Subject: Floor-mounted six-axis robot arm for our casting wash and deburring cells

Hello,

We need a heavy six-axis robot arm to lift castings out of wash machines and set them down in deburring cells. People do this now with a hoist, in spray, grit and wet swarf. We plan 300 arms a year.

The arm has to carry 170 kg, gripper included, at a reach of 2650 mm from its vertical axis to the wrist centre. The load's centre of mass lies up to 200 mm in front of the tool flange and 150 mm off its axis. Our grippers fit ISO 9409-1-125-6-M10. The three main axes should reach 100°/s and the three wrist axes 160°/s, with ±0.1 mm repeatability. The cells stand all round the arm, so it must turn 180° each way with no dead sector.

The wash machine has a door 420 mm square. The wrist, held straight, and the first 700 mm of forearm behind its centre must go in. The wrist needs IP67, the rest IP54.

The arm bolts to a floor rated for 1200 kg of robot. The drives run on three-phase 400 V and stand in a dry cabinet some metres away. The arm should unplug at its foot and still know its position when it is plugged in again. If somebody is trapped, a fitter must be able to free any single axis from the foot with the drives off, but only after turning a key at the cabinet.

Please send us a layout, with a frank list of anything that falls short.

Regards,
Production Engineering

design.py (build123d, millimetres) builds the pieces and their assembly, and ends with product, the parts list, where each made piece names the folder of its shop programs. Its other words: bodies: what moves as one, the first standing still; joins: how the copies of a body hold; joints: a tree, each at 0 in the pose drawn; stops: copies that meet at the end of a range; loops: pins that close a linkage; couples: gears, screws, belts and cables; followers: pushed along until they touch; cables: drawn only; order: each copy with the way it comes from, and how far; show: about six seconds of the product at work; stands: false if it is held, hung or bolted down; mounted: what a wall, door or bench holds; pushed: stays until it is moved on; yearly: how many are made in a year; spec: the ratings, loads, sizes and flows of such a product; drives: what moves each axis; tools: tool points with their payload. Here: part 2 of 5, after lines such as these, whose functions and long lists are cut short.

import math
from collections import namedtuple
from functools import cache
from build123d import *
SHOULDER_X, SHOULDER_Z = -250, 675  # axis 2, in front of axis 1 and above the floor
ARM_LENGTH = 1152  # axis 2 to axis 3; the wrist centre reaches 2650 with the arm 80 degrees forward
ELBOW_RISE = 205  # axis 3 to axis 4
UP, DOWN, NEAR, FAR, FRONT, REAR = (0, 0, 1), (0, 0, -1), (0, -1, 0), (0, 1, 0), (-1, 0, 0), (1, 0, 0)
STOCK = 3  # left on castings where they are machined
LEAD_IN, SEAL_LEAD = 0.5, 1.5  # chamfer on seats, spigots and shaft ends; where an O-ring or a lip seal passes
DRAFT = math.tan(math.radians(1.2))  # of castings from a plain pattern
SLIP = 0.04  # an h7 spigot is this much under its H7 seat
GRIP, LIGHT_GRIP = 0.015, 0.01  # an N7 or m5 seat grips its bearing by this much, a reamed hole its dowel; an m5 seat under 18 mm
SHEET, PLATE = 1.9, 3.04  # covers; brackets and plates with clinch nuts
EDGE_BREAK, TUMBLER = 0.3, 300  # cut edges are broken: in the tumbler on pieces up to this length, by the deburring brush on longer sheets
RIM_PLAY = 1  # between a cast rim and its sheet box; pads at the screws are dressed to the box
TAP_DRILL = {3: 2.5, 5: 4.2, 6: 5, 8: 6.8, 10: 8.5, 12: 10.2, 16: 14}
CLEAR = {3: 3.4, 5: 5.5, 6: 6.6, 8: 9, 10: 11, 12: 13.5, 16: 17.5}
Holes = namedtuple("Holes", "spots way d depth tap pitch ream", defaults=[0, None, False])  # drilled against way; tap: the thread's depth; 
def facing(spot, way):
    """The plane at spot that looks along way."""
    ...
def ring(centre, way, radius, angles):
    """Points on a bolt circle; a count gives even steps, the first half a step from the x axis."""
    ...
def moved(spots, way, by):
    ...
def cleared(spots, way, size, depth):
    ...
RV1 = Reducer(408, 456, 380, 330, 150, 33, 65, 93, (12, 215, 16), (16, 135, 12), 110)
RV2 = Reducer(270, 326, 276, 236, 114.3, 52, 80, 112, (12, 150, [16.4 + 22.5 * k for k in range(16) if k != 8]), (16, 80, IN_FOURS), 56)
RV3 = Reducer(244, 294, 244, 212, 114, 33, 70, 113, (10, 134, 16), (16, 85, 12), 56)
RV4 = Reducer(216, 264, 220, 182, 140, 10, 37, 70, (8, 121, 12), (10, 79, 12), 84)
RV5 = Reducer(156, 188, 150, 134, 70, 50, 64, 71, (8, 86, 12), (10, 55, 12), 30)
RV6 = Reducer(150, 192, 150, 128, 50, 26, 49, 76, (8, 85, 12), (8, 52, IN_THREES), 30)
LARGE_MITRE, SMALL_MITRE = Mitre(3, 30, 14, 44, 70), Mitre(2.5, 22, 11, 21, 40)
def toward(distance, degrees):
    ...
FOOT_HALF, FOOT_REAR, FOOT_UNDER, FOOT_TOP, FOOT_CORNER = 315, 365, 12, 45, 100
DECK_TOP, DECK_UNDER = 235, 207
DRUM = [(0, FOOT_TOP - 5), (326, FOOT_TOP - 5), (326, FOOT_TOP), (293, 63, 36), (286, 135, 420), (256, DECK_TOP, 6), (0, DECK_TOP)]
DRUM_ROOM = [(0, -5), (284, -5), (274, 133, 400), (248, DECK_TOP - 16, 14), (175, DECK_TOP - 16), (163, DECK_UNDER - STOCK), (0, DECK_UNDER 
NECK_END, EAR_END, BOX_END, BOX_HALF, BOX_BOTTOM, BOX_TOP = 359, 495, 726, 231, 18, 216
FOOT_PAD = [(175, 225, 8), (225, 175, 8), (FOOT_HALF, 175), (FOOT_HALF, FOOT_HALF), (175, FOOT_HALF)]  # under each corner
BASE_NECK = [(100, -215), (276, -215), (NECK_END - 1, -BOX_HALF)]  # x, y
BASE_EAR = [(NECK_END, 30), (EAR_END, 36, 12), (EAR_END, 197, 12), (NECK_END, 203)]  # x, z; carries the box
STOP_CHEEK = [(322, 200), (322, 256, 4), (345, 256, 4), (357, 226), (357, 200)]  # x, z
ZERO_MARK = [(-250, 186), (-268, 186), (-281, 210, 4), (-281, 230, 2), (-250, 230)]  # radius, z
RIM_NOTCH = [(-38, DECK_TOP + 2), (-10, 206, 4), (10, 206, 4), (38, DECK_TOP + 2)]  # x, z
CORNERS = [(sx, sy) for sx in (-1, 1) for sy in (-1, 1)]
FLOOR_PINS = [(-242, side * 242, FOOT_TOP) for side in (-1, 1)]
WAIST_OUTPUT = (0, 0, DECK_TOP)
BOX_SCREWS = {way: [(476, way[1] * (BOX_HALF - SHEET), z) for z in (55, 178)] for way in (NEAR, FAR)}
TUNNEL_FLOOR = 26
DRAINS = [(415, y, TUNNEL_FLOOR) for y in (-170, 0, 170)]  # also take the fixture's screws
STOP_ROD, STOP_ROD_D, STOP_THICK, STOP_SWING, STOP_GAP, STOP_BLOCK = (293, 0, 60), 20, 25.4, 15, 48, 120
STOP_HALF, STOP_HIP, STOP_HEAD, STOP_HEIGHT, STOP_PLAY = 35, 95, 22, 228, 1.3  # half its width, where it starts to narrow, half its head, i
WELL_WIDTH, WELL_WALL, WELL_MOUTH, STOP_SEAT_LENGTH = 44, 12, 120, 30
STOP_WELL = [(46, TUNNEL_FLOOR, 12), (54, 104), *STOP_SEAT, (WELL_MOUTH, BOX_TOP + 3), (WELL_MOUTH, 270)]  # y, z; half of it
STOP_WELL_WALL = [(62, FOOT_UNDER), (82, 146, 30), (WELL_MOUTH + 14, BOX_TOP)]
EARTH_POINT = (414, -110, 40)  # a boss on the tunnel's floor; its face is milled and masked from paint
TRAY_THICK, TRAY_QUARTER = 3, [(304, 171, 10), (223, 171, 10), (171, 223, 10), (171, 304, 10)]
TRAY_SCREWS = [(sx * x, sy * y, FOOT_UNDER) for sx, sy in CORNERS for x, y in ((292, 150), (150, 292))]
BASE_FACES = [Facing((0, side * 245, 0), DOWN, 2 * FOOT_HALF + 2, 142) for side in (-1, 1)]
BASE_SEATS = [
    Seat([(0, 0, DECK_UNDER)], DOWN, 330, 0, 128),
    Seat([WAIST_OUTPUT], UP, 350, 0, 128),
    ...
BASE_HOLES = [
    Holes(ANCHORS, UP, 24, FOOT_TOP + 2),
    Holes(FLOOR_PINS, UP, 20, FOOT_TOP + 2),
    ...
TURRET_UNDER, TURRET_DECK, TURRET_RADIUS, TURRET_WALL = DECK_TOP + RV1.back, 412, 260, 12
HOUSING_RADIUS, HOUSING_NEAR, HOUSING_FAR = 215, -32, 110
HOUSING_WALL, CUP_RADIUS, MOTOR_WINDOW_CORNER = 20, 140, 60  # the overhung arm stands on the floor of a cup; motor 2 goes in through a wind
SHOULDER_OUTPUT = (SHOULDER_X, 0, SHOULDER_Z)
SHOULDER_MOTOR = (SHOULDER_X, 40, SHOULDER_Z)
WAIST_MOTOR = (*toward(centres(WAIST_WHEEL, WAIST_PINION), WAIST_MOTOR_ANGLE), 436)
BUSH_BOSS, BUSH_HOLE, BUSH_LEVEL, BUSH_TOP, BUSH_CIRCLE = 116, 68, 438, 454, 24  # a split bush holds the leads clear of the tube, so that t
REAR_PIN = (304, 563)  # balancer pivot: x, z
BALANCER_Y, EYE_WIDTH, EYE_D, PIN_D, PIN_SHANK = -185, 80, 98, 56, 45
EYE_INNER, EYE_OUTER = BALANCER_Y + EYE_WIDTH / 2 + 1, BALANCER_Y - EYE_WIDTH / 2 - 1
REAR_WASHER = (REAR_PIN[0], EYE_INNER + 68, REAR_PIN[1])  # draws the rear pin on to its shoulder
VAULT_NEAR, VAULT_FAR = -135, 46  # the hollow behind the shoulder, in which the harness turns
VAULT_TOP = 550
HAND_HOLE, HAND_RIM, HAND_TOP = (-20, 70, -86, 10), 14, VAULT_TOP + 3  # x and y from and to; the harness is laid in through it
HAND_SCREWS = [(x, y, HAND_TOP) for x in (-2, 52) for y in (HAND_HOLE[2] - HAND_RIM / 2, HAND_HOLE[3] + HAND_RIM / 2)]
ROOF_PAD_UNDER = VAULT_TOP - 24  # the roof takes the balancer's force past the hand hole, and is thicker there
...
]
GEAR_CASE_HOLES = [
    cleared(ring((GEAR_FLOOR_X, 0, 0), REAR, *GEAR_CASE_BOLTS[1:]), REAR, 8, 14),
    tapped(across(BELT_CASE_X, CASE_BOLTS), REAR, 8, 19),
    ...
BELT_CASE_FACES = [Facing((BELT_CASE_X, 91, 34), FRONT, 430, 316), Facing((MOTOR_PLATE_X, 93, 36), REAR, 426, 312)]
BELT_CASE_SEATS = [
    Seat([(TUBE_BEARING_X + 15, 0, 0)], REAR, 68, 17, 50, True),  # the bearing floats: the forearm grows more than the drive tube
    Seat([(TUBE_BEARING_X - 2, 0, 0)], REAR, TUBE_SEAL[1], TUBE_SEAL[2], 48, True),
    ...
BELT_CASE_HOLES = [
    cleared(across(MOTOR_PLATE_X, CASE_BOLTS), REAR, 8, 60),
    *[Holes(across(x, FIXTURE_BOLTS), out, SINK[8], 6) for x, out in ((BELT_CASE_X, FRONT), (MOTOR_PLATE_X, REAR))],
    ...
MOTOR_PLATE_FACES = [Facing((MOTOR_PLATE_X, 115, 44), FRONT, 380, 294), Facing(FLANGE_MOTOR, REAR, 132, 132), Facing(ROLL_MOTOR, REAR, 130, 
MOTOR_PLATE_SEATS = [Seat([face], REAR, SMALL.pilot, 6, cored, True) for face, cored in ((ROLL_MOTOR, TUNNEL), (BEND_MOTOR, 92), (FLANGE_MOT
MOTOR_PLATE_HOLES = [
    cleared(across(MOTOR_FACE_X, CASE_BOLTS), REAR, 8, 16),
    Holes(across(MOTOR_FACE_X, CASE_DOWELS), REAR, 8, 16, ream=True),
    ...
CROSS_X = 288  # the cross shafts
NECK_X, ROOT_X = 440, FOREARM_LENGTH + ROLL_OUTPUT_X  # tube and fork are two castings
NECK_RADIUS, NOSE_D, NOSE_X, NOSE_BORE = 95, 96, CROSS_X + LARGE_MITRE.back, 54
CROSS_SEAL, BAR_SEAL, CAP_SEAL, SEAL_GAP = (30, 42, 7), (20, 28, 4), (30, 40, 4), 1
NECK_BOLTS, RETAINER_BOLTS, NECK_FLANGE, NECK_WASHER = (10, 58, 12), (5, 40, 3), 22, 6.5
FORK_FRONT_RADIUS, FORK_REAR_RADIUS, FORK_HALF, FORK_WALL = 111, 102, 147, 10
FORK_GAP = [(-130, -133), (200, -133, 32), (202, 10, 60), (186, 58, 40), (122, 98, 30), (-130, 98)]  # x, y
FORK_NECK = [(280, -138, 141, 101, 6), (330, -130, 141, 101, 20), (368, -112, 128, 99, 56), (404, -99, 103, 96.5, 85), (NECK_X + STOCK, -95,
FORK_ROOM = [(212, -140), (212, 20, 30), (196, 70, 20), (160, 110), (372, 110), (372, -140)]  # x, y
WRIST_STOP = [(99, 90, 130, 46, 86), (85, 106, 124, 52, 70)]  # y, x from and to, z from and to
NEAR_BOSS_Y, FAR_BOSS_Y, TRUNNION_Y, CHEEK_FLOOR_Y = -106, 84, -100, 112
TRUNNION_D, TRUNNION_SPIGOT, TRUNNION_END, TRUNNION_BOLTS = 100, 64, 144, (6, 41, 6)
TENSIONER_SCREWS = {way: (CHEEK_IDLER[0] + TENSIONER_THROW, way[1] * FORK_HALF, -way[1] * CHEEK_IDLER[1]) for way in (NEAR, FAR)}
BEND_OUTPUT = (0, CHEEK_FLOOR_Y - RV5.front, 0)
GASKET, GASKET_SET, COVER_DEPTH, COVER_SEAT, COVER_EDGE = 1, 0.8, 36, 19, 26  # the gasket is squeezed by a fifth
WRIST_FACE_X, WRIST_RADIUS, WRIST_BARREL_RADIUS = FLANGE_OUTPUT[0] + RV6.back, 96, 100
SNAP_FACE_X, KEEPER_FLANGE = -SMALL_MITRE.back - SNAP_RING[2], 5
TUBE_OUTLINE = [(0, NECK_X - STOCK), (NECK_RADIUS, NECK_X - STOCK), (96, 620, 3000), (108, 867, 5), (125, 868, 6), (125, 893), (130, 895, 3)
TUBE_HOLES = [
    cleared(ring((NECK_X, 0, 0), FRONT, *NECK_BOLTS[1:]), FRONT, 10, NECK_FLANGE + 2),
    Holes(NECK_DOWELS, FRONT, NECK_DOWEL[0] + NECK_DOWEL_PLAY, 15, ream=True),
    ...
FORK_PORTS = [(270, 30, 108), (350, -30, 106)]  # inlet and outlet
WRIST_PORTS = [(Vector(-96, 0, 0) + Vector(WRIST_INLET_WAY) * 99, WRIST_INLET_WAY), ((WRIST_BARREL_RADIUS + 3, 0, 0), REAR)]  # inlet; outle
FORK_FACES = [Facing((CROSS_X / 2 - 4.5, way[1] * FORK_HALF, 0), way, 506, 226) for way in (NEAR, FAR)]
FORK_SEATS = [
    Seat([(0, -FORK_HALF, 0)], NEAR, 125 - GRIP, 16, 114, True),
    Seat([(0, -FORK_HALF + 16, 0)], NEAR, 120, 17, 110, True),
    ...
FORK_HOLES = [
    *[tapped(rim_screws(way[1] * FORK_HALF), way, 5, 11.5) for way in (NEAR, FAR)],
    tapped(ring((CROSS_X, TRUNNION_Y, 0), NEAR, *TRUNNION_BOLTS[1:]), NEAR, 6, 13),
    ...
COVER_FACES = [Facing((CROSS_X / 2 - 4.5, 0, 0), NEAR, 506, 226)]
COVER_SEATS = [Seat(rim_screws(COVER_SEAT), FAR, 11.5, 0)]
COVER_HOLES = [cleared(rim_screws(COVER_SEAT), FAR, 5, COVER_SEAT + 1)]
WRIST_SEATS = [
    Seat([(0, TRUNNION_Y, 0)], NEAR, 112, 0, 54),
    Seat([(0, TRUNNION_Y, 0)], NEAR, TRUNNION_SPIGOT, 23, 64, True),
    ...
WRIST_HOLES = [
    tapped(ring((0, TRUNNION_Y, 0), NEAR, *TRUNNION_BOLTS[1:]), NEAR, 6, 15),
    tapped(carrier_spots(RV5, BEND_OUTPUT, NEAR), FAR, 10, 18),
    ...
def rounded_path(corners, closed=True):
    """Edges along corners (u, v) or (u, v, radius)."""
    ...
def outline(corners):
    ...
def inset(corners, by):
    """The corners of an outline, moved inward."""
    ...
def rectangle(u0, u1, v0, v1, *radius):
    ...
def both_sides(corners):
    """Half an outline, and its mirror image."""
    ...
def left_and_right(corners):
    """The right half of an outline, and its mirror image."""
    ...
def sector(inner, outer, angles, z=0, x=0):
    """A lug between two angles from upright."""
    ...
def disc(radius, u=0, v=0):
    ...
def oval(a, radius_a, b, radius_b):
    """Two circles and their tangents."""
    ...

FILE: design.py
def prism(sketch, axis, start, end, edge=0):
    """A sketch drawn along an axis, with its rims rounded by edge. Across x it is in (y, z), across y in (x, z), across z in (x, y)."""
    sketch = outline(sketch) if isinstance(sketch, list) else sketch
    plane = {"x": Plane.YZ.offset(start), "y": Plane.XZ.offset(-start), "z": Plane.XY.offset(start)}[axis]
    along = Vector({"x": REAR, "y": FAR, "z": UP}[axis])
    solid = Solid.extrude((plane * sketch).face(), along * (end - start))
    return solid.fillet(edge, [e for e in solid.edges() if abs(e.tangent_at(0.5).dot(along)) < 0.01]) if edge else solid


def rod(d, spot, way, start, end, edge=0):
    """A cylinder on the line through spot, between two distances along way."""
    solid = Solid.make_cylinder(d / 2, end - start, facing(spot, way).offset(start))
    return solid.fillet(edge, solid.edges().filter_by(GeomType.CIRCLE)) if edge else solid


def drafted(sketch, start, end, axis="x"):
    """A prism that narrows by the draft from start to end."""
    face = prism(sketch, axis, start, end).faces().sort_by(Axis((0, 0, 0), along := Vector({"x": REAR, "z": UP}[axis]) * (end - start)))[0]
    return Solid.extrude_taper(-face, along, math.degrees(math.atan(DRAFT)))


def spun(corners, spot=(0, 0, 0), way=UP):
    """An outline in (radius, height), turned about the line through spot."""
    return facing(spot, way) * Solid.revolve(Plane.XZ * outline(corners), 360, Axis.Z)


def drilled(table):
    """What the drills and taps of a table take away. Threads are plain, at the major diameter."""
    tools = []
    for row in table:
        r = (row.d - row.pitch if row.pitch else TAP_DRILL[row.d] if row.tap else row.d) / 2
        mouth = [(row.d / 2, STOCK), (row.d / 2, -row.tap), (r, -row.tap)] if row.tap else [(r, STOCK)]
        shape = [(0, STOCK), *mouth, (r, -row.depth), (0, -row.depth - r * math.tan(math.radians(31)))]
        tools += [spun(shape, spot, row.way) for spot in row.spots]
    return tools


def mill_away(seats=(), faces=(), above=STOCK + 0.5):
    """The cuts of a casting's machining, one list of solids after the other."""
    for flat in faces:
        yield [facing(flat.spot, flat.way) * prism(rectangle(-flat.long / 2, flat.long / 2, -flat.wide / 2, flat.wide / 2), "z", 0, above)]
    for seat in seats:
        r = seat.d / 2
        mouth = [(r + seat.lead, above), (r + seat.lead, 0), (r, -seat.lead)] if seat.fit else [(r, above)]
        yield [spun([(0, above), *mouth, (r, -seat.depth), (0, -seat.depth)], spot, seat.way) for spot in seat.spots]


def machined(casting, seats=(), holes=(), faces=(), above=STOCK + 0.5):
    with BuildPart() as piece:
        add(casting)
        for cut in mill_away(seats, faces, above):
            add(cut, mode=Mode.SUBTRACT)
        for row in holes:
            add(drilled([row]), mode=Mode.SUBTRACT)
    return piece.part


# ---------------------------------------------------------------- castings
def screw_pads(table, d=16):
    """Where a sheet box bears on its rim."""
    return [rod(d, spot, way, -RIM_PLAY - 1, 0) for way, spots in table.items() for spot in spots]


@cache
def base_casting():
    inside = BOX_HALF - SHEET - RIM_PLAY
    with BuildPart() as base:
        foot = [(-FOOT_HALF, -FOOT_HALF, FOOT_CORNER), (FOOT_REAR, -FOOT_HALF, 10), (FOOT_REAR, -BOX_HALF - 1), (NECK_END - 1, -BOX_HALF - 1)]
        add(prism(both_sides(foot), "z", FOOT_UNDER, FOOT_TOP))
        fillet(base.faces().sort_by(Axis.Z)[-1].edges().filter_by(lambda e: e.center().X < NECK_END - 2), 4)
        for sx, sy in CORNERS:
            add(prism((outline([(sx * x, sy * y, *r) for x, y, *r in FOOT_PAD]) & outline(both_sides(foot))).face(), "z", -STOCK, FOOT_UNDER))
        add([rod(36, spot, UP, -2, 1) for spot in FLOOR_PINS], mode=Mode.SUBTRACT)
        add(spun(DRUM) & prism(both_sides(foot), "z", 0, DECK_TOP + 1))
        add(rod(344, WAIST_OUTPUT, UP, -1, STOCK))
        add(prism(both_sides(BASE_NECK), "z", FOOT_UNDER, BOX_TOP + 3))
        add(prism(rectangle(-inside, inside, FOOT_UNDER + 2, BOX_TOP - SHEET - RIM_PLAY, 5), "x", NECK_END - 2, NECK_END + 20))  # spigot for the box
        add(prism(rectangle(NECK_END - 2, 430, -inside + 3, inside - 3), "z", FOOT_UNDER, TUNNEL_FLOOR))
        for side in (-1, 1):
            add(prism(BASE_EAR, "y", side * (inside - 12), side * inside))
            add(prism(STOP_CHEEK, "y", side * STOP_GAP, side * STOP_BLOCK))
        add(screw_pads(BOX_SCREWS, 20))
        add(prism(rectangle(-137, 137, 200, 311, 6), "z", FOOT_TOP - 1, 190))  # mounting pad on the far side
        add(prism(ZERO_MARK, "y", -11, 11))
        add(spun(DRUM_ROOM) - prism(rectangle(-50, 50, -300, -226), "z", 194, DECK_TOP), mode=Mode.SUBTRACT)
        add(prism(RIM_NOTCH, "y", -300, -238), mode=Mode.SUBTRACT)
        add(rod(128, WAIST_OUTPUT, UP, -50, 10), mode=Mode.SUBTRACT)
        add(prism(rectangle(-203, 203, TUNNEL_FLOOR, BOX_TOP - 11, 14), "x", 60, NECK_END + 30), mode=Mode.SUBTRACT)  # cable tunnel
        add(prism(rectangle(-125, 125, 150, 299, 8), "z", 0, 178), mode=Mode.SUBTRACT)
        front, rear = STOP_ROD[0] - WELL_WIDTH / 2, STOP_ROD[0] + WELL_WIDTH / 2
        add(prism(left_and_right(STOP_WELL_WALL), "x", front - WELL_WALL, rear + WELL_WALL))
        add(prism(left_and_right(STOP_WELL), "x", front, rear) - [rod(48, STOP_ROD, way, STOP_THICK / 2 + STOP_PLAY, 40) for way in (FRONT, REAR)], mode=Mode.SUBTRACT)
        add(rod(24, EARTH_POINT, UP, TUNNEL_FLOOR - EARTH_POINT[2] - 1, STOCK))
    return base.part


def make_base():
    return machined(base_casting(), BASE_SEATS, [*BASE_HOLES, cleared(DRAINS, UP, 6, TUNNEL_FLOOR)], BASE_FACES)


def throat(less=0):
    """The front of the turret's neck, from the drum to the shoulder housing."""
    (x0, z0), (x1, z1, radius) = THROAT
    top = Vector(SHOULDER_X, SHOULDER_Z) + Vector(*toward(HOUSING_RADIUS - less, 218))
    return [(x0 + less, z0), (x1 + less, z1 + less / 2, radius), (top.X, top.Y)]


def housing_side(less=0):
    """The shoulder housing and the neck that carries it, seen along axis 2."""
    front, top, rear = (Vector(SHOULDER_X, SHOULDER_Z) + Vector(*toward(HOUSING_RADIUS - less, a)) for a in (218, 90, -10))
    return Face(Wire([Edge.make_three_point_arc(front, top, rear), *rounded_path([(rear.X, rear.Y), (-70 - less, 345), (-200, THROAT[0][1]), *throat(less)], closed=False)]))


def apron(less=0):
    """The throat, swept round to the near side and trimmed to its plan."""
    edge = throat(less)
    section = Plane.XZ.offset(-HOUSING_NEAR) * outline([(APRON_AXIS, edge[0][1]), *edge, (APRON_AXIS, edge[-1][1])])
    plan = APRON_PLAN if not less else inset(APRON_PLAN, less)
    return Solid.revolve(section, 90, Axis((APRON_AXIS, HOUSING_NEAR, 0), UP)) & prism(plan, "z", 300, 520)


@cache
def turret_casting():
    wall, (mx, my, mz), pivot = TURRET_WALL, WAIST_MOTOR, (REAR_PIN[0], 0, REAR_PIN[1])
    with BuildPart() as turret:
        add(spun(TURRET_DRUM))
        housing = prism(housing_side(), "y", HOUSING_NEAR, HOUSING_FAR)
        add(housing.fillet(11, [e for e in housing.edges() if abs(e.center().Y - HOUSING_FAR) < 0.01 and e.center().Z > 311 and (e.center().X < -250 or e.center().Z > 600)]))
        add(apron() - prism([(-325, 530), (-325, 452), (-262, TURRET_DECK), (0, TURRET_DECK), (0, 530)], "y", -300, HOUSING_NEAR))
        add(prism(outline(APRON_PLAN) & outline(rectangle(-215, 0, -300, 0)), "z", 340, TURRET_DECK))
        add(apron(wall) - rod(2 * 238, (0, 0, 0), UP, 300, 600) - rod(900, (0, 0, 0), UP, 300, 372), mode=Mode.SUBTRACT)
        add(prism([(-165, 404), (-140, 404), (-178, 500), (-200, 500)], "y", -128, -20))  # rib under the disc
        add(rod(2 * DISC_RADIUS + 12, SHOULDER_OUTPUT, NEAR, -HOUSING_NEAR, 300), mode=Mode.SUBTRACT)
        add(prism(disc(LOBE_SWEEP, SHOULDER_X, SHOULDER_Z) & outline(rectangle(-600, -225, 400, 700)), "y", -300, HOUSING_NEAR), mode=Mode.SUBTRACT)
        add(prism(VAULT_SIDE, "y", VAULT_NEAR, VAULT_FAR, 10) & prism(VAULT_PLAN, "z", 300, VAULT_TOP, 22))
        add(prism(SPINE, "y", HOUSING_NEAR, HOUSING_NEAR + 16))
        add(prism(rectangle(215, 307, 648, 680), "y", -70, HOUSING_NEAR + 1))
        add(rod(146, pivot, FAR, VAULT_NEAR - 1, HOUSING_NEAR + 20, 12))
        add(rod(94, pivot, FAR, EYE_INNER - STOCK, VAULT_NEAR))
        add(rod(92, CONDUIT_PORT, NEAR, -8, PORT_BOSS, 5))
        add(prism(rectangle(220, 276, 452, 504, 8), "y", VAULT_NEAR - PORT_BOSS, VAULT_NEAR + 1))  # pad of the port bracket
        add(prism(inset(rectangle(mx - HOOD_HALF, mx + HOOD_HALF, my - HOOD_HALF, my + HOOD_HALF, 7), SHEET + RIM_PLAY), "z", 398, mz - 4))  # plinth of motor 1
        add(prism(rectangle(mx - 82, mx + 82, my - 82, my + 82, 10), "z", mz - 5, mz + STOCK))
        add(prism([(x, z, 3) for x, z in inset(SHOULDER_BOX, SHEET + RIM_PLAY)], "y", HOUSING_FAR - wall, 132))  # rim for the shoulder box
        add(screw_pads(HOOD_SCREWS, 14) + screw_pads(SHOULDER_BOX_SCREWS))
        for sx, sy in CORNERS:
            add(prism(rectangle(sx * PAD_FROM, sx * PAD_TO, PAD_Z - 20, PAD_Z + 20, 6), "y", sy * 170, sy * PAD_Y))
        add(prism(rectangle(-PAD_FROM - 8, PAD_FROM + 8, -RIM_FLAT_Y, RIM_FLAT_Y), "z", 314, 354, 2))
        add(prism(rectangle(-92, -32, -266, -200, 4), "z", 350, 409))  # boss of the rim bracket
        add([rod(20, WAIST_LEVEL, FAR, -24, 0, 2), rod(24, WAIST_VENT, UP, -10, 0, 2)])
        add(prism((disc(TURRET_RADIUS + 1.5) - disc(RV1.flange / 2 + 5)) & outline([(0, 0), toward(400, 142), toward(400, 218)]), "z", 274, 320))  # skirt
        add(prism(outline(both_sides(DOG)) - disc(RV1.flange / 2 + 5), "z", DOG_UNDER, DOG_TOP))
        add(prism(DOG_GUSSET, "y", -DOG[0][1] + 1, DOG[0][1] - 1))
        for face, back, foot in SHOULDER_STOPS:
            add(prism(sector(208, 268, (face, back), SHOULDER_Z, SHOULDER_X), "y", -8, 44, 3))
            add(prism(sector(204, 264, ((face + back) / 2, foot), SHOULDER_Z, SHOULDER_X)[:2] + sector(209, 264, (back, foot), SHOULDER_Z, SHOULDER_X)[3:], "y", 4, 32))
        add(rod(BUSH_BOSS, (0, 0, 0), UP, 400, BUSH_TOP))
        add(prism(inset(rectangle(*HAND_HOLE, 12), -HAND_RIM), "z", VAULT_TOP - wall, HAND_TOP))
        add(prism(sector(210, 226, (-24, -14), SHOULDER_Z, SHOULDER_X), "y", 50, 78))  # zero mark
        # The cored rooms
        room = prism(housing_side(HOUSING_WALL), "y", HOUSING_NEAR + HOUSING_WALL, HOUSING_FAR - HOUSING_WALL) - prism(rectangle(-240, 0, 200, TURRET_DECK + 12), "y", -100, 200) - rod(900, (0, 0, 0), UP, 200, 360)
        rib = prism(rectangle(SHOULDER_X - 50, SHOULDER_X + 50, SHOULDER_Z, SHOULDER_Z + HOUSING_RADIUS), "y", HOUSING_NEAR, SHOULDER_MOTOR[1] - 1)  # feeds the thick hub from a riser
        add(room - rod(2 * (CUP_RADIUS + HOUSING_WALL), SHOULDER_OUTPUT, FAR, -40, HOUSING_WALL) - rod(232, SHOULDER_OUTPUT, FAR, 0, SHOULDER_MOTOR[1] - 1) - rib, mode=Mode.SUBTRACT)
        add(prism([(x, z, MOTOR_WINDOW_CORNER) if z < SHOULDER_Z else (x, z) for x, z in inset(SHOULDER_BOX, SHEET + 9)], "y", 60, 140), mode=Mode.SUBTRACT)
        add(prism(rectangle(SHOULDER_X - 90, SHOULDER_X + 90, SHOULDER_Z - 90, SHOULDER_Z + 90, 20), "y", 30, SHOULDER_MOTOR[1] + STOCK))
        add(spun([(0, -50), (CUP_RADIUS, -50), (CUP_RADIUS, 1), (122, 1), (122, -STOCK), (50, -STOCK), (50, 60), (0, 60)], SHOULDER_OUTPUT, FAR), mode=Mode.SUBTRACT)
        add(spun(GEAR_ROOM), mode=Mode.SUBTRACT)
        bosses = [rod(130, (0, 0, 0), UP, 400, 426), rod(BUSH_BOSS, (0, 0, 0), UP, 400, BUSH_TOP)]
        add(prism(VAULT_ROOM, "z", TURRET_DECK, VAULT_TOP - wall, 9) - bosses - prism(ROOF_PAD, "y", VAULT_NEAR, VAULT_FAR) - rod(150, pivot, FAR, -200, 100), mode=Mode.SUBTRACT)
        add(spun([(0, 390), (59.5, 390), (59.5, 406), (46, 406), (46, BUSH_LEVEL), (BUSH_HOLE / 2, BUSH_LEVEL), (BUSH_HOLE / 2, BUSH_TOP), (0, BUSH_TOP)]), mode=Mode.SUBTRACT)
        add(prism(rectangle(*HAND_HOLE, 12), "z", ROOF_PAD_UNDER - 10, HAND_TOP), mode=Mode.SUBTRACT)
        add(prism(rectangle(*HARNESS_WINDOW), "x", -110, -40), mode=Mode.SUBTRACT)  # harness to motor 2
        add(rod(WAIST_LEAD_PORT_D, WAIST_LEAD_PORT, NEAR, 2, 40), mode=Mode.SUBTRACT)  # harness to motor 1
        add(rod(CONDUIT_PORT_D, CONDUIT_PORT, NEAR, -20, 20), mode=Mode.SUBTRACT)
        add(rod(84, WAIST_MOTOR, UP, -50, 10), mode=Mode.SUBTRACT)
        add(rod(PIN_SHANK - 2 * STOCK, pivot, FAR, EYE_INNER - 10, 0), mode=Mode.SUBTRACT)
        add(spun([(0, STOCK), (33, STOCK), (33, -1), (58, -1), (58, 136), (0, 136)], REAR_WASHER, FAR), mode=Mode.SUBTRACT)
    return turret.part


def make_turret():
    return machined(turret_casting(), TURRET_SEATS, TURRET_HOLES, TURRET_FACES)


def arm_side(less=0):
    """The lower arm seen along axis 2. The room inside it (less by a wall) is open at the mouth and ends under the head."""
    pin, r = Vector(FRONT_PIN), LOBE_RADIUS - less
    flank = [Vector(x - less, z) for x, z in ARM_HALF_WIDTHS]
    start, low, end = (pin + Vector(*toward(r, a)) for a in (172, 255, 333))
    front = Edge.make_spline([start, *[Vector(-p.X, p.Y) for p in flank]], tangents=[toward(1, 82), (0, 1)])
    rear = Edge.make_spline(flank[1:], tangents=[toward(1, 102), (0, 1)])
    head = Edge.make_three_point_arc(front @ 1, (0, ARM_LENGTH + HEAD_RADIUS - less), rear @ 1)
    if less:
        low = pin + Vector(*toward(r, 212))
        mouth = [Edge.make_three_point_arc(start, pin + Vector(*toward(r, 190)), low), *rounded_path([(low.X, low.Y), (-260, -10), (-260, -60), (250, -60), (250, 345), (flank[1].X, flank[1].Y)], closed=False)]
        return (Face(Wire([front, head, rear, *mouth])) - disc(HEAD_RADIUS - 8, 0, ARM_LENGTH) - outline(rectangle(-200, 200, ARM_LENGTH - 85, 1400))).face()
    mouth = rounded_path([ARM_MOUTH[0], (*ARM_MOUTH[1], 80), (*ARM_MOUTH[2], 80), (end.X, end.Y)], closed=False)
    return Face(Wire([front, head, rear, Edge.make_three_point_arc(start, low, end), *mouth]))


def arm_front(less=0):
    """The lower arm seen from the front: it bows outward, round the folded forearm."""
    outer = Edge.make_spline([(y + less + CHEEK_EXTRA * (less > 0 and z < ARM_MOUTH[0][1]), z) for y, z in ARM_OUTER])
    inner = Edge.make_spline([(y - 1.1 * less, z) for y, z in ARM_INNER], tangents=[toward(1, 62), (0, 1)])
    a, b, c, d = outer @ 0, outer @ 1, inner @ 0, inner @ 1
    ends = [*rounded_path([(a.X, a.Y), (c.X, a.Y), (c.X, c.Y)], closed=False), *rounded_path([(d.X, d.Y), (d.X, b.Y), (b.X, b.Y)], closed=False)]
    return Face(Wire([outer, inner, *ends]))


@cache
def arm_casting():
    wall, pin, head = ARM_WALL, (FRONT_PIN[0], 0, FRONT_PIN[1]), (0, 0, ARM_LENGTH)
    skin = (prism(arm_side(), "y", -420, 40) & prism(arm_front(), "x", -300, 300)).solid()
    outer_face = max((f for f in skin.faces() if f.normal_at().Y < -0.9), key=lambda f: f.area)
    skin = skin.chamfer(ARM_CHAMFER, None, [e for e in outer_face.edges() if e.center().Z > 400 or e.center().X < -150])
    room = (prism(arm_side(wall), "y", -420, 40) & prism(arm_front(wall + 2), "x", -300, 300)).solid()
    lip = prism(LOBE_LIP, "x", -240, -170) - rod(2 * (LOBE_RADIUS - wall), pin, NEAR, 0, 300)
    ribs = [prism(HUB_RIB, "y", DISC_OUTER, DISC_OUTER + wall), prism(LOBE_RIB, "y", EYE_OUTER - 2, DISC_OUTER)]
    with BuildPart() as arm:
        add(skin)
        add(room - rod(2 * LOBE_RADIUS + 30, pin, NEAR, -EYE_OUTER + 2, 300) - lip - ribs, mode=Mode.SUBTRACT)
        hub = Face(Wire([Edge.make_three_point_arc(HUB_WEB[-1], (0, -DISC_RADIUS), toward(DISC_RADIUS, 18)), *rounded_path([toward(DISC_RADIUS, 18), *HUB_WEB], closed=False)]))
        add(prism(hub, "y", DISC_OUTER, DISC_INNER))
        add(prism((outline(HUB_ROOM) - disc(DISC_RADIUS - 3)).face(), "y", DISC_OUTER + wall, DISC_INNER - 16), mode=Mode.SUBTRACT)
        add(rod(96, pin, FAR, EYE_INNER + 2, DISC_OUTER + 1))
        add(rod(PIN_D - 4, pin, FAR, EYE_INNER - STOCK, EYE_INNER + 3))
        for top, d in ARM_BOSSES:
            add(spun([(0, 0), (d / 2, 0, 4), (d / 2 + 5, -24 if d < 40 else -34), (0, -24 if d < 40 else -34)], top, NEAR))
        for lug in LUGS:
            add(prism(sector(lug.inner, lug.outer, lug.angles, lug.z), "y", *lug.y))
        for (x, y, z), height in zip(CLAMP_PADS, (44, 22)):
            add(prism(rectangle(x - 26, x + 26, z - 13, z + 13, 10), "y", y, y + height))
        add(spun([(0, 0), (184, 0), (184, -RV2.back - 1), (164, -RV2.back - 1), (164, -RV2.back + STOCK), (RV2.tail / 2 - STOCK, -RV2.back + STOCK), (RV2.tail / 2 - STOCK, -113), (RV2.tail / 2 + 1, -113), (RV2.tail / 2 + 1, -123, 4), (0, -123)], (0, 0, 0), FAR), mode=Mode.SUBTRACT)
        inner_cup = [(0, -100), (127, -100), (127, ELBOW_OUTPUT_Y - 1), (113, ELBOW_OUTPUT_Y - 1), (113, ELBOW_OUTPUT_Y + STOCK), (35, ELBOW_OUTPUT_Y + STOCK), (35, HEAD_WEB_Y - STOCK), (101, HEAD_WEB_Y - STOCK), (101, HEAD_WEB_Y + 1)]
        outer_cup = [(111, HEAD_WEB_Y + 1), (111, HEAD_CAP_Y - STOCK), (115, HEAD_CAP_Y - STOCK), (115, HEAD_CAP_Y - 8), (122, HEAD_CAP_Y - 8), (124, -400), (0, -400)]
        add(spun(inner_cup + outer_cup, head, FAR), mode=Mode.SUBTRACT)
        add(spun([(0, -320), (62, -320), (60, PIN_HEAD_Y + 1), (56, PIN_HEAD_Y + 1), (56, PIN_HEAD_Y - STOCK), (25, PIN_HEAD_Y - STOCK), (25, BALANCER_Y), (19.5, BALANCER_Y), (19.5, EYE_INNER + 32), (0, EYE_INNER + 32)], pin, FAR), mode=Mode.SUBTRACT)
    return arm.part


def make_lower_arm():
    return machined(arm_casting(), ARM_SEATS, ARM_HOLES)

@cache
def elbow_casting():
    wall, axis_4, near = ELBOW_WALL, (0, 0, ELBOW_RISE), ELBOW_NEAR + 1
    scoop = lambda more: prism(oval(ELBOW_SCOOP[0], ELBOW_SCOOP[1] + more, ELBOW_SCOOP[2], ELBOW_SCOOP[3] + more), "y", -220, -92 + more, 18)
    with BuildPart() as elbow:
        add(prism(ELBOW_WEB, "y", near, ELBOW_FAR, 16))
        add(scoop(0), mode=Mode.SUBTRACT)
        add(rod(2 * BARREL_RADIUS, (0, 0, 0), FAR, near, ELBOW_FAR))
        add(prism(ELBOW_WALL_EDGE, "y", near, near + 12))
        add(rod(2 * ROLL_RING_RADIUS, axis_4, REAR, ROLL_FACE_X - STOCK, ROLL_FACE_X + 26))
        add(prism(disc(ROLL_RING_RADIUS - 2, 0, ELBOW_RISE) & outline(ELBOW_SHROUD), "x", ROLL_FACE_X + 20, -150))
        add(prism(rectangle(near + 6, -90, 200, 280), "x", -195, -182))  # ties the wall to the shroud
        add(prism([(-20, 25), (70, 96), (-20, 96)], "x", ROLL_FACE_X + 4, ROLL_FACE_X + 26))
        add(rod(2 * BARREL_RADIUS - 1, (0, ELBOW_NEAR, 0), NEAR, -2, STOCK))
        add(prism(inset(rectangle(-116, ELBOW_BOX_REAR, -ELBOW_BOX_HALF, ELBOW_BOX_HALF, 6), SHEET + RIM_PLAY), "y", ELBOW_FAR - 14, 16))  # rim for the motor box
        add(screw_pads(ELBOW_BOX_SCREWS))
        add(prism(ELBOW_STOP, "y", near - 27, near + 3))
        add(prism(ELBOW_STOP_POCKET, "y", near - 31, near - 3), mode=Mode.SUBTRACT)
        face, back, foot = ELBOW_REAR_STOP
        add(prism(sector(138, 224, (face, back))[:3] + sector(138, 224, (face, foot))[3:], "y", near, near + 40))
        add(prism(sector(154, 224, (face, back)), "y", near - 42, near + 1))
        add(Rot(0, ELBOW_MARK_ANGLE, 0) * prism(ELBOW_MARK, "x", -11, 11))
        add(rod(28, (-22, ELBOW_NEAR, 208), NEAR, -4, 10, 3))
        add(prism(oval((-152, 190), 11, (-120, 190), 11), "y", ELBOW_NEAR - 6, near + 3))
        add(prism(oval((-250, 300), 12, (-218, 300), 12), "y", -120, -85))
        a, b = ((p.X, p.Z) for p in ELBOW_BRACKET_SCREWS)
        add(prism(oval(a, 7.5, b, 7.5), "y", ELBOW_CLAMP_PAD[1], -120))
        add(prism(rectangle(ROLL_FACE_X + 2, -226, 300, 350, 3), "y", -74, -46))  # lifting lug
        add(prism(oval(*ELBOW_SLOT), "y", near - 6, near + 14), mode=Mode.SUBTRACT)
        add(prism(ELBOW_WINDOW, "y", near - 6, near + 14), mode=Mode.SUBTRACT)
        # The cored rooms
        room = outline(inset(ELBOW_WEB, wall + 2)) & outline(rectangle(-270, -140, -200, 72))
        add(prism(room - disc(BARREL_RADIUS + 1), "y", near + wall, ELBOW_FAR - wall) - scoop(wall), mode=Mode.SUBTRACT)
        add(prism([(y, z + ELBOW_RISE, *r) for y, z, *r in inset(CASE_OUTLINE, -2.5)], "x", ROLL_FACE_X + 26, -120), mode=Mode.SUBTRACT)
        add(prism(rectangle(-75, 50, ELBOW_BOX_HALF + 0.5, 400), "x", BELT_CASE_X, 200), mode=Mode.SUBTRACT)
        add(rod(RV4.tail - 2 * STOCK, axis_4, REAR, ROLL_FACE_X - 10, ROLL_FACE_X + 27), mode=Mode.SUBTRACT)
        bore = RV3.tail / 2
        add(spun([(0, -10), (bore - STOCK, -10), (bore - STOCK, 43), (bore + 1, 43), (bore + 1, 48), (54, 48), (54, 172), (0, 172)], (0, ELBOW_NEAR, 0), FAR), mode=Mode.SUBTRACT)
        add(prism(rectangle(-105, 92, -92, 92, 4), "y", ELBOW_MOTOR[1] - 1, 30), mode=Mode.SUBTRACT)  # well of motor 3
        add(prism(rectangle(-82, 82, -82, 82, 10), "y", ELBOW_MOTOR[1] - 2, ELBOW_MOTOR[1] + STOCK) - rod(108, (0, 0, 0), FAR, -100, 0))
        add(rod(42, (-230, -62, -8), (-0.55, 0, -0.83), -25, 25), mode=Mode.SUBTRACT)  # core print in the web
    return elbow.part


def make_elbow_housing():
    return machined(elbow_casting(), ELBOW_SEATS, ELBOW_HOLES, ELBOW_FACES)


@cache
def gear_case_casting():
    front, floor, rear = GEAR_CASE_FRONT, GEAR_CASE_X + 4, BELT_CASE_X + STOCK
    with BuildPart() as case:
        add(drafted(CASE_OUTLINE, front, rear))
        add(drafted(oval((246, -30), 4, (268, -30), 4), front, front - 4))
        add(drafted(GEAR_POCKET, rear, floor), mode=Mode.SUBTRACT)
        add(drafted(disc(13, *CASE_BOLTS[-1]), floor, rear))
        add(drafted(disc(109.5), rear, GEAR_FLOOR_X + STOCK), mode=Mode.SUBTRACT)
        add(drafted(disc(39.5, *ROLL_MOTOR[1:]), rear, GEAR_FLOOR_X - 2), mode=Mode.SUBTRACT)
        add(drafted(disc(93), rear, front), mode=Mode.SUBTRACT)
        add([drafted(disc(6.6, y, z), GEAR_FLOOR_X + STOCK, rear) for y, z in LID_SCREWS])
    return case.part


def make_gear_case():
    return machined(gear_case_casting(), GEAR_CASE_SEATS, GEAR_CASE_HOLES, GEAR_CASE_FACES)


@cache
def belt_case_casting():
    front, floor, rear = BELT_CASE_X - STOCK, BELT_CASE_X + 7, MOTOR_PLATE_X + STOCK
    with BuildPart() as case:
        add(drafted(CASE_OUTLINE, front, floor))
        add(drafted([(y, z, 4) for y, z in BELT_WALLS], front, rear))
        add(drafted(BELT_ROOM, rear, floor), mode=Mode.SUBTRACT)
        add([drafted(disc(13, *CASE_BOLTS[-1]), floor, rear), drafted(disc(TUNNEL_BOSS / 2, *ROLL_MOTOR[1:]), floor, rear)])
        add(drafted(disc(44), floor, TUBE_BEARING_X + 15))
        add(drafted(disc(20, *IDLER_SCREW[1:]), floor, IDLER_SCREW[0] + STOCK))
        add(drafted(disc(TUNNEL / 2 + 1, *ROLL_MOTOR[1:]), rear, front), mode=Mode.SUBTRACT)
        add(drafted(disc(26), rear, front), mode=Mode.SUBTRACT)
    return case.part


def make_belt_case():
    wide, long, deep = BELT_WINDOW_SIZE
    with BuildPart() as case:
        add(machined(belt_case_casting(), BELT_CASE_SEATS, BELT_CASE_HOLES, BELT_CASE_FACES))
        chamfer(case.faces().sort_by(Axis.X)[0].outer_wire().edges(), EDGE_BREAK)
        with BuildSketch(Plane(BELT_WINDOW.origin)):
            SlotOverall(long, wide, 90)
        extrude(amount=deep, both=True, mode=Mode.SUBTRACT)
    return case.part


@cache
def motor_plate_casting():
    front, back, lantern = MOTOR_PLATE_X - STOCK, MOTOR_FACE_X - 1, FLANGE_MOTOR_X + STOCK
    with BuildPart() as plate:
        add(drafted([(y, z, 3) for y, z in inset(WRIST_HOOD, SHEET + RIM_PLAY)], front, back))
        for way, spots in WRIST_HOOD_SCREWS.items():  # the hood bears on these ribs
            add([drafted(rectangle(y - 6, y + 6, z - 6, z + 6, 2), front, back).translate(Vector(way) * (4.5 * DRAFT - 6)) for _, y, z in spots])
        for _, y, z in (ROLL_MOTOR, BEND_MOTOR):
            add(drafted(rectangle(y - 61, y + 61, z - 61, z + 61, 10), back, MOTOR_FACE_X + STOCK))
        add([drafted(disc(8.5, y, z), back, MOTOR_FACE_X) for y, z in CASE_BOLTS])
        add(drafted(rectangle(-64, 64, -64, 64, 10), back, lantern))  # lantern of motor 6
        for d, (_, y, z) in ((TUNNEL + 2, ROLL_MOTOR), (94, BEND_MOTOR), (94, FLANGE_MOTOR)):
            add(drafted(disc(d / 2, y, z), lantern, front), mode=Mode.SUBTRACT)
        add(drafted(disc(16, *list(Vector(ELBOW_IDLER).rotate(Axis.Z, BEND_MOTOR_ANGLE))[:2]), MOTOR_FACE_X + STOCK, front), mode=Mode.SUBTRACT)  # the idler is set through it
    return plate.part


def make_motor_plate():
    return machined(motor_plate_casting(), MOTOR_PLATE_SEATS, MOTOR_PLATE_HOLES, MOTOR_PLATE_FACES)


def tube_skin():
    with BuildPart() as tube:
        add(spun(TUBE_OUTLINE, (0, 0, 0), REAR))
        add(rod(NOSE_D + 2 * STOCK, (0, 0, 0), REAR, NOSE_X - STOCK, NECK_X))
        add(drafted(oval((707, -21), 12.5, (707, 21), 12.5), -90, -112, "z"))
        add(Rot(180, 0, 0) * drafted(oval((862, -14), 11, (862, 14), 11), -95, -134, "z"))  # lug on top of the root
    return tube.part


def tube_room(past=1):
    """The tube's bore as it is cast; it runs past both ends."""
    front = [(0, NOSE_X - STOCK - past), (NOSE_BORE / 2, NOSE_X - STOCK - past), (NOSE_BORE / 2, NECK_X + NECK_FLANGE), (86, NECK_X + NECK_FLANGE, 8), (87, 620, 3000)]
    return spun([*front, (99, ROOT_X - 36, 8), (RV4.pilot / 2 - STOCK, ROOT_X - 36), (RV4.pilot / 2 - STOCK, ROOT_X + 10 + past), (0, ROOT_X + 10 + past)], (0, 0, 0), REAR)


ROOT_BORE, NOSE_SPIGOT = RV4.pilot, NOSE_D - 2 * SLIP
TUBE_ROOT = [(ROOT_BORE / 2, ROOT_X - 37), (ROOT_BORE / 2, ROOT_X - LEAD_IN), (ROOT_BORE / 2 + LEAD_IN, ROOT_X), (112, ROOT_X), (112, ROOT_X + 7), (140, ROOT_X + 7)]  # radius, x
NOSE_SEAL_X = NOSE_X + 15 + SEAL_GAP + TUBE_SEAL[2]
TUBE_NOSE = [(TUBE_SEAL[1] / 2, NOSE_SEAL_X), (TUBE_SEAL[1] / 2, NOSE_X + 15 + LEAD_IN), (TUBE_SEAL[1] / 2 + LEAD_IN, NOSE_X + 15), ((68 - GRIP) / 2, NOSE_X + 15), ((68 - GRIP) / 2, NOSE_X + LEAD_IN), (34 + LEAD_IN, NOSE_X),
             (NOSE_SPIGOT / 2 - LEAD_IN, NOSE_X), (NOSE_SPIGOT / 2, NOSE_X + LEAD_IN), (NOSE_SPIGOT / 2, NECK_X), (100, NECK_X)]


def make_forearm_tube():
    with BuildPart() as tube:
        add(tube_skin())
        add(tube_room(), mode=Mode.SUBTRACT)
        add(spun([(0, ROOT_X - 37), *TUBE_ROOT, (140, ROOT_X + 20), (0, ROOT_X + 20)], (0, 0, 0), REAR), mode=Mode.SUBTRACT)
        add(spun([(0, NOSE_SEAL_X), *TUBE_NOSE, (100, NOSE_X - 10), (0, NOSE_X - 10)], (0, 0, 0), REAR), mode=Mode.SUBTRACT)
        for row in TUBE_HOLES:
            add(drilled([row]), mode=Mode.SUBTRACT)
    return tube.part


def fork_side(less=0):
    return oval((0, 0), FORK_FRONT_RADIUS - less, (CROSS_X, 0), FORK_REAR_RADIUS - less)


def fork_neck(less=0):
    """From the square of the cheeks to the round of the tube."""
    return Solid.make_loft([Plane.YZ.offset(x) * Wire(rounded_path(rectangle(y0 + less, y1 - less, less - half, half - less, max(corner - less, 4)))) for x, y0, y1, half, corner in FORK_NECK])


@cache
def fork_casting():
    wall, cross, centre = FORK_WALL, (CROSS_X, 0, 0), (0, 0, 0)
    with BuildPart() as fork:
        add(prism(fork_side(), "y", -FORK_HALF - STOCK, FORK_HALF + STOCK))
        add(fork_neck())
        add(prism(FORK_GAP, "z", -150, 150), mode=Mode.SUBTRACT)
        add(spun([(0, -135), (108, -135), (104, NEAR_BOSS_Y, 6), (0, NEAR_BOSS_Y)], centre, FAR))
        add(spun([(0, 100), (108, 100), (105, FAR_BOSS_Y, 4), (0, FAR_BOSS_Y)], centre, FAR))
        for side in (-1, 1):
            add(Solid.make_loft([Plane.XZ.offset(-y) * Wire(rounded_path(rectangle(x0, x1, side * z0, side * z1, 4))) for y, x0, x1, z0, z1 in WRIST_STOP], ruled=True))
        add(prism(oval((300, -12), 12, (300, 30), 12), "z", -112, -95))
        add([rod(22, spot, UP, -14, 0, 1.5) for spot in FORK_PORTS])
        add(rod(24, TENSIONER_SCREWS[NEAR], FAR, 0, 26, 3))
        # The cored rooms
        bosses = [rod(124, cross, FAR, -160, TRUNNION_Y + 20), rod(140, cross, FAR, CHEEK_FLOOR_Y - 18, 160)]
        add((prism(fork_side(wall + 1), "y", -FORK_HALF + wall, CHEEK_FLOOR_Y - wall) & prism(FORK_ROOM, "z", -120, 120)) - bosses, mode=Mode.SUBTRACT)
        add(prism(rectangle(-80, 90, -84, 84, 60), "x", CROSS_X + 20, NECK_X - 36, 12), mode=Mode.SUBTRACT)
        add(prism(fork_side(15), "y", CHEEK_FLOOR_Y + STOCK, 200) - rod(40, TENSIONER_SCREWS[FAR], FAR, -40, 10), mode=Mode.SUBTRACT)  # pocket of the far cheek
        add(rod(RV5.nose - 2 * STOCK, centre, FAR, 70, 130), mode=Mode.SUBTRACT)
        add(rod(114, centre, FAR, -160, -100), mode=Mode.SUBTRACT)
        add(spun([(0, -160), (53, -160), (53, TRUNNION_Y - STOCK), (29, TRUNNION_Y - STOCK), (29, 0), (47, 0), (47, 130), (0, 130)], cross, FAR), mode=Mode.SUBTRACT)
        add(rod(NOSE_D - 2 * STOCK, centre, REAR, 350, NECK_X + 10), mode=Mode.SUBTRACT)
    return fork.part


def make_fork():
    return machined(fork_casting(), FORK_SEATS, FORK_HOLES, FORK_FACES)


def cover_body(less, start, top, edge):
    """An oval cover's outside or its room, on the plane y = 0: a rim with 1.5 degrees of draft, rounded over to a flat crown."""
    body = Solid.make_loft([Plane.XZ.offset(-y) * fork_side(less + 0.026 * y).outer_wire() for y in (start, top)], ruled=True)
    return body.fillet(edge, body.faces().sort_by(Axis.Y)[-1].edges())


def cover_skin():
    return cover_body(0, -STOCK, COVER_DEPTH, COVER_EDGE)


def cover_room():
    return cover_body(14.5, -STOCK - 1, COVER_DEPTH - 5, 12)


@cache
def cover_casting():
    with BuildPart() as cover:
        add(cover_skin())
        add(cover_room(), mode=Mode.SUBTRACT)
    return cover.part


def make_oval_cover():
    return machined(cover_casting(), COVER_SEATS, COVER_HOLES, COVER_FACES, above=COVER_DEPTH)


@cache
def wrist_casting():
    centre, far, face = (0, 0, 0), BEND_OUTPUT[1], WRIST_FACE_X
    with BuildPart() as wrist:
        add(spun([(0, 0), (WRIST_RADIUS - 3, 0), (WRIST_RADIUS, 100, 400), (WRIST_RADIUS, -face + STOCK), (0, -face + STOCK)], centre, FRONT))
        add(spun([(0, far - 1), (RV5.nose / 2 + 5, far - 1), (RV5.nose / 2 + 5, FAR_BOSS_Y - 2), (113, FAR_BOSS_Y - 2), (113, 120), (0, 120)], centre, FAR), mode=Mode.SUBTRACT)  # room for the far cheek
        add(prism(rectangle(-60, 1, -120, 120), "y", far - 1, 120), mode=Mode.SUBTRACT)
        add(spun([(0, TRUNNION_Y - STOCK), (54, TRUNNION_Y - STOCK), (54, TRUNNION_Y + 1), (WRIST_BARREL_RADIUS, TRUNNION_Y + 1, 12), (WRIST_BARREL_RADIUS, 40), (104, 44), (104, far - 1, 3), (68, far - 1), (68, far + STOCK), (0, far + STOCK)], centre, FAR))
        add([rod(20, spot, way, -10, stock, 1.5) for (spot, way), stock in zip(WRIST_PORTS, (STOCK, 0))])
        # The cored rooms, with walls of 8
        bosses = [rod(84, centre, FRONT, SMALL_MITRE.back, 60), rod(108, centre, FAR, -110, TRUNNION_Y + 22), rod(136, centre, FAR, far - 28, far)]
        bend_room = rod(2 * WRIST_BARREL_RADIUS - 16, centre, FAR, TRUNNION_Y + 9, far - 10, 6) & prism(rectangle(-52, 200, -200, 200), "y", -200, 200)
        add(bend_room - bosses, mode=Mode.SUBTRACT)
        front_room = spun([(0, 30), (28, 30), (28, STOCK - SNAP_FACE_X), (36, STOCK - SNAP_FACE_X), (36, 60), (WRIST_RADIUS - 9, 60, 6), (WRIST_RADIUS - 9, 110, 6), (RV6.tail / 2 - STOCK, 110), (RV6.tail / 2 - STOCK, 150), (0, 150)], centre, FRONT)
        add(front_room - spun([(0, far - 10), (91, far - 10), (91, 74), (121, 74), (121, 130), (0, 130)], centre, FAR) - bosses[2], mode=Mode.SUBTRACT)
        add(rod(72, centre, FRONT, STOCK - SNAP_FACE_X, 70), mode=Mode.SUBTRACT)  # the snap ring passes the far boss
        add(rod(TRUNNION_SPIGOT - 2 * STOCK, centre, FAR, -120, -60), mode=Mode.SUBTRACT)
        add([rod(20, (0, 0, z), FRONT, 45, 65) for z in (-56, 56)], mode=Mode.SUBTRACT)  # the grease passes from room to room
    return wrist.part


def make_wrist_body():
    return machined(wrist_casting(), WRIST_SEATS, WRIST_HOLES)


# ---------------------------------------------------------------- sheet metal
# Folded: a strip bent along line, with the metal to the left of it, from start to end along the axis. Plate: a flat outline at start.
Folded = namedtuple("Folded", "line axis start end thick holes notch", defaults=[SHEET, (), None])  # notch: a hole that is open to the edge at start
Plate = namedtuple("Plate", "corners axis start thick holes windows", defaults=[SHEET, (), ()])


def beside(line, by):
    """An open line, moved to its left."""
    points = [Vector(*p) for p in line]
    ways = [(b - a).normalized() for a, b in zip(points, points[1:])]
    pairs = zip([ways[0], *ways], [*ways, ways[-1]])
    return [p + Vector(-a.Y - b.Y, a.X + b.X) * (by / (1 + a.dot(b))) for p, (a, b) in zip(points, pairs)]


def turns(line):
    """Each bend of a line in degrees, positive to the left."""
    ways = [math.degrees(math.atan2(b[1] - a[1], b[0] - a[0])) for a, b in zip(line, line[1:])]
    return [(b - a + 180) % 360 - 180 for a, b in zip(ways, ways[1:])]


def through(spots, way, d, thick=SHEET):
    """Holes in a sheet whose inner face lies at spots."""
    return Holes(moved(spots, way, thick), way, d, thick + 0.5)


def reamed(spots, way, d):
    """For clinch fasteners, which want a closer hole than the laser cuts. The spots lie on the plate's outer face."""
    return Holes(spots, way, d, PLATE + 2, ream=True)


def stud_holes(sheet):
    return [reamed([head], -Vector(way), 6) for name, head, way in EARTH_STUDS if name == sheet]


def pierced(spec):
    """A plate's outline with its windows."""
    return Face(outline(spec.corners).outer_wire(), [outline(window).outer_wire() for window in spec.windows])


def cut_edges(sheet, thick):
    """The edges on both sides of every cut."""
    crossing = lambda edge: edge.geom_type == GeomType.LINE and math.isclose(edge.length, thick, abs_tol=0.01)
    return list(dict.fromkeys(edge for face in sheet.faces() if any(map(crossing, face.edges())) for edge in face.edges() if not crossing(edge)))


def sheet_piece(spec):
    """Every bend has an inside radius of one thickness."""
    if isinstance(spec, Folded):
        t, bends = spec.thick, turns(spec.line)
        right = [spec.line[0], *[(*p, 2 * t if a > 0 else t) for p, a in zip(spec.line[1:], bends)], spec.line[-1]]
        left = [(p.X, p.Y, *[3 * t - r for r in q[2:]]) for p, q in zip(beside(spec.line, t), right)]
        blank = prism(right + left[::-1], spec.axis, spec.start, spec.end)
        if spec.notch:
            (x, y, z), radius = spec.notch.spots[0], spec.notch.d / 2
            blank -= prism(oval((x, z), radius, (x, spec.start - radius), radius), "y", y - 1, y + t + 1)
    else:
        blank = prism(pierced(spec), spec.axis, spec.start, spec.start + spec.thick)
    with BuildPart() as piece:
        add(blank)
        if max(blank.bounding_box().size) > TUMBLER:
            chamfer(cut_edges(piece, spec.thick), EDGE_BREAK)
        for row in spec.holes:
            add([rod(row.d, spot, row.way, -spec.thick - 0.5, 0.5) for spot in row.spots], mode=Mode.SUBTRACT)
    return piece.part


def end_plate(corners):
    return [(u, v, SHEET + 0.1) for u, v in inset(corners, SHEET)]


def screwed(table, size):
    return [through(spots, way, CLEAR[size]) for way, spots in table.items()]


# The connection box is welded tight between bulkhead and frame. One plate carries the sockets
CLINCH_HOLE, STANDOFF_HOLE, STANDOFF_LENGTH, BUTTON_HOLE = 6.35, 4.2, 12, 16.2
PANEL_GASKET, PANEL_GASKET_SET, FRAME_WIDTH = 2, 1.6, 17  # the gasket is squeezed by a fifth
BULKHEAD_X, PANEL_X = 500, BOX_END - 1
FRAME_X = PANEL_X - PLATE - PANEL_GASKET_SET  # its outer face
BOX_SECTION = rectangle(SHEET - BOX_HALF, BOX_HALF - SHEET, BOX_BOTTOM + SHEET, BOX_TOP - SHEET, SHEET + 0.1)  # y, z
BOX_WALL = [corner[:2] for corner in BOX_SECTION[:2]] + BOX_SECTION[2:]
PANEL_Y, PANEL_Z, PANEL_HALF, PANEL_SCREW_INSET = 114.5, (BOX_BOTTOM + BOX_TOP) / 2, (113.5, 96), 8
PANEL = rectangle(-PANEL_HALF[0], PANEL_HALF[0], -PANEL_HALF[1], PANEL_HALF[1], 3)  # about its middle
PANEL_WINDOW = [(u, v, 6) for u, v, _ in inset(PANEL, FRAME_WIDTH)]
PANEL_HOLES = [(u * (PANEL_HALF[0] - PANEL_SCREW_INSET), v * (PANEL_HALF[1] - PANEL_SCREW_INSET)) for u in (-1, 0, 1) for v in (-1, 0, 1) if u or v]


def on_panel(side, corners):
    """On the socket plate (1) or on the service plate (-1)."""
    return [(side * PANEL_Y + u, PANEL_Z + v, *r) for u, v, *r in corners]


PANEL_SCREWS = on_panel(1, PANEL_HOLES) + on_panel(-1, PANEL_HOLES)
SOCKETS = {"Power socket": ((PANEL_X, 155, 90), 58), "Signal socket": ((PANEL_X, 70, 150), 40)}  # place, shell
SOCKET_SCREWS = [p for spot, d in SOCKETS.values() for p in ring(spot, REAR, d / 2 + 14, 4)]
# Each earth lead has a stud of its own on bare metal, masked from the coat, with a serrated washer under its tag: the sheet, the stud's head, and the way into the box
EARTH_STUDS = [*[("Connection plate", (PANEL_X, 84, z), FRONT) for z in (78, 52, 104)], ("Connection bulkhead", (BULKHEAD_X, 84, 52), REAR), ("Service plate", (PANEL_X, -30, 48), FRONT)]
EARTH_WASHER, EARTH_TAG = 0.7, 1  # thick
GLANDS, GLAND_SIZE, GLAND_WINDOW, GLAND_SPAN = [(BULKHEAD_X + PLATE, -PANEL_Y, z) for z in (85, 150)], (120, 58, 17), (86, 36), (104, 35)  # for power and for signal cables
GLAND_HOLES = [(sx * GLAND_SPAN[0] / 2, sy * GLAND_SPAN[1] / 2) for sx, sy in CORNERS]
GLAND_SCREWS = [(x, y + u, z + v) for x, y, z in GLANDS for u, v in GLAND_HOLES]
GLAND_SLOTS = {1: (-10, 10), 2: (10, 10), 3: (-30, 10), 4: (-30, -10), 5: (-10, -10), 6: (10, -10), "earth": (30, -10)}  # by axis: y, z
CABLE_D = [{1: 13, 2: 13, 3: 13, 4: 9, 5: 9, 6: 9, "earth": 5}, dict.fromkeys(range(1, 7), 7)]
BUSH_ANGLES = [{1: 60, 2: 180, 3: 0, 4: 330, 5: 270, 6: 210}, {1: 90, 2: 150, 3: 30, 4: 300, 5: 240, 6: 120}]  # where each lead stands in the cable tube
BUTTONS = [(PANEL_X, -PANEL_Y - 25 * (k - 2.5), 66) for k in range(6)]
BOARD_SIZE, BOARD_THICK, BOARD_CORNER, BOARD_HOLE_INSET = (150, 90), 1.6, 3, 5
BOARD_AT = facing((PANEL_X - STANDOFF_LENGTH, -PANEL_Y, 138), FRONT).location * Rot(0, 0, 180)
BOARD_HOLES = [(sx * (BOARD_SIZE[0] / 2 - BOARD_HOLE_INSET), sy * (BOARD_SIZE[1] / 2 - BOARD_HOLE_INSET)) for sx in (-1, 0, 1) for sy in (-1, 1)]
BOARD_PLUGS = {"supply": (12, 31), "backup": (48, 33), "brakes": (-32, 33)}  # x, y on the board
BUTTON_PLUGS = [(BOARD_PLUGS["brakes"][0] + 12 * (k - 2.5), -28) for k in range(len(BUTTONS))]
HEADER_PITCH = 2.5
CELL_PLACES, CELL_SCREWS, CELL_SCREW_D = [(16, -6), (16, -26)], [(2.75, 6), (49.23, -6)], 2.64  # the holders of two AA cells, and the screw holes of each from its plus pin
STANDOFFS = [(BOARD_AT * Pos(x, y, -STANDOFF_LENGTH)).position for x, y in BOARD_HOLES]
HOOD = rectangle(WAIST_MOTOR[0] - HOOD_HALF, WAIST_MOTOR[0] + HOOD_HALF, WAIST_MOTOR[1] - HOOD_HALF, WAIST_MOTOR[1] + HOOD_HALF)
ELBOW_BOX = [*ELBOW_BOX_FRONT, (ELBOW_BOX_REAR, ELBOW_BOX_END), (ELBOW_BOX_REAR, ELBOW_BOX_FRONT[0][1])]
ELBOW_BOX_INSIDE = ELBOW_BOX_HALF - SHEET
ELBOW_LEAD_PORT, ELBOW_LEAD_PORT_D, ELBOW_GLAND_D, LID_PLAY = (20, 268, ELBOW_BOX_INSIDE), 60, 50, 0.8  # to the wrist motors
BRACKET_REACH, CLAMP_HEIGHT, CONDUIT_D = 68, 31, 42
BRACKET_FOOT = [(side * BRACKET_SPAN / 2, 0, 0) for side in (-1, 1)]
RIM_CLAMP, PORT_CLAMP = (2, RIM_BRACKET_SCREWS[0][1] - PLATE, 452), (CONDUIT_PORT[0] + CLAMP_HEIGHT, -176, CONDUIT_PORT[2])
STOP_LEVER = [(STOP_HALF, -27, 24), (STOP_HALF, STOP_HIP + 10), (STOP_HEAD, STOP_HEIGHT, 4)]  # y, z: its flank lies flat on the seat
SHEETS = {
    "Connection cover": Folded([(BOX_HALF, BOX_BOTTOM), (BOX_HALF, BOX_TOP), (-BOX_HALF, BOX_TOP), (-BOX_HALF, BOX_BOTTOM)], "x", NECK_END, BOX_END, holes=screwed(BOX_SCREWS, 6)),
    "Connection floor": Plate(rectangle(BULKHEAD_X, BOX_END, SHEET - BOX_HALF, BOX_HALF - SHEET), "z", BOX_BOTTOM),
    "Connection bulkhead": Plate(BOX_WALL, "x", BULKHEAD_X, PLATE, [reamed(GLAND_SCREWS, REAR, CLINCH_HOLE), *stud_holes("Connection bulkhead")],
                                 [rectangle(y - GLAND_WINDOW[0] / 2, y + GLAND_WINDOW[0] / 2, z - GLAND_WINDOW[1] / 2, z + GLAND_WINDOW[1] / 2, 2) for _, y, z in GLANDS]),
    "Connection frame": Plate(BOX_WALL, "x", FRAME_X - PLATE, PLATE, [reamed(across(FRAME_X, PANEL_SCREWS), REAR, CLINCH_HOLE)], [on_panel(side, PANEL_WINDOW) for side in (1, -1)]),
    "Connection plate": Plate(on_panel(1, PANEL), "x", PANEL_X - PLATE, PLATE, [
        Holes(across(PANEL_X, on_panel(1, PANEL_HOLES)), REAR, CLEAR[5], PLATE), *[Holes([spot], REAR, d + 1, PLATE) for spot, d in SOCKETS.values()],
        reamed(SOCKET_SCREWS, REAR, CLINCH_HOLE), *stud_holes("Connection plate")]),
    "Service plate": Plate(on_panel(-1, PANEL), "x", PANEL_X - PLATE, PLATE, [
        Holes(across(PANEL_X, on_panel(-1, PANEL_HOLES)), REAR, CLEAR[5], PLATE), Holes(BUTTONS, REAR, BUTTON_HOLE, PLATE), reamed(STANDOFFS, REAR, STANDOFF_HOLE), *stud_holes("Service plate")]),
    "Panel gasket": Plate(PANEL, "y", 0, PANEL_GASKET, [through([(u, 0, v) for u, v in PANEL_HOLES], FAR, CLEAR[5], PANEL_GASKET)], [PANEL_WINDOW]),
    "Hand hole cover": Plate(inset(rectangle(*HAND_HOLE, 12), -HAND_RIM), "z", HAND_TOP, holes=[through(HAND_SCREWS, UP, CLEAR[6])]),
    "Cable tray": Plate(both_sides(left_and_right(TRAY_QUARTER)), "z", FOOT_UNDER - TRAY_THICK, TRAY_THICK, [through(TRAY_SCREWS, DOWN, CLEAR[5], TRAY_THICK), through(ring((0, 0, FOOT_UNDER), DOWN, 70, 4), DOWN, 10, TRAY_THICK)]),

    "Belt cover": Plate(rectangle(-24, 24, -69, 69, 4), "z", 0, holes=[through(BELT_COVER_SCREWS, UP, CLEAR[5])]),
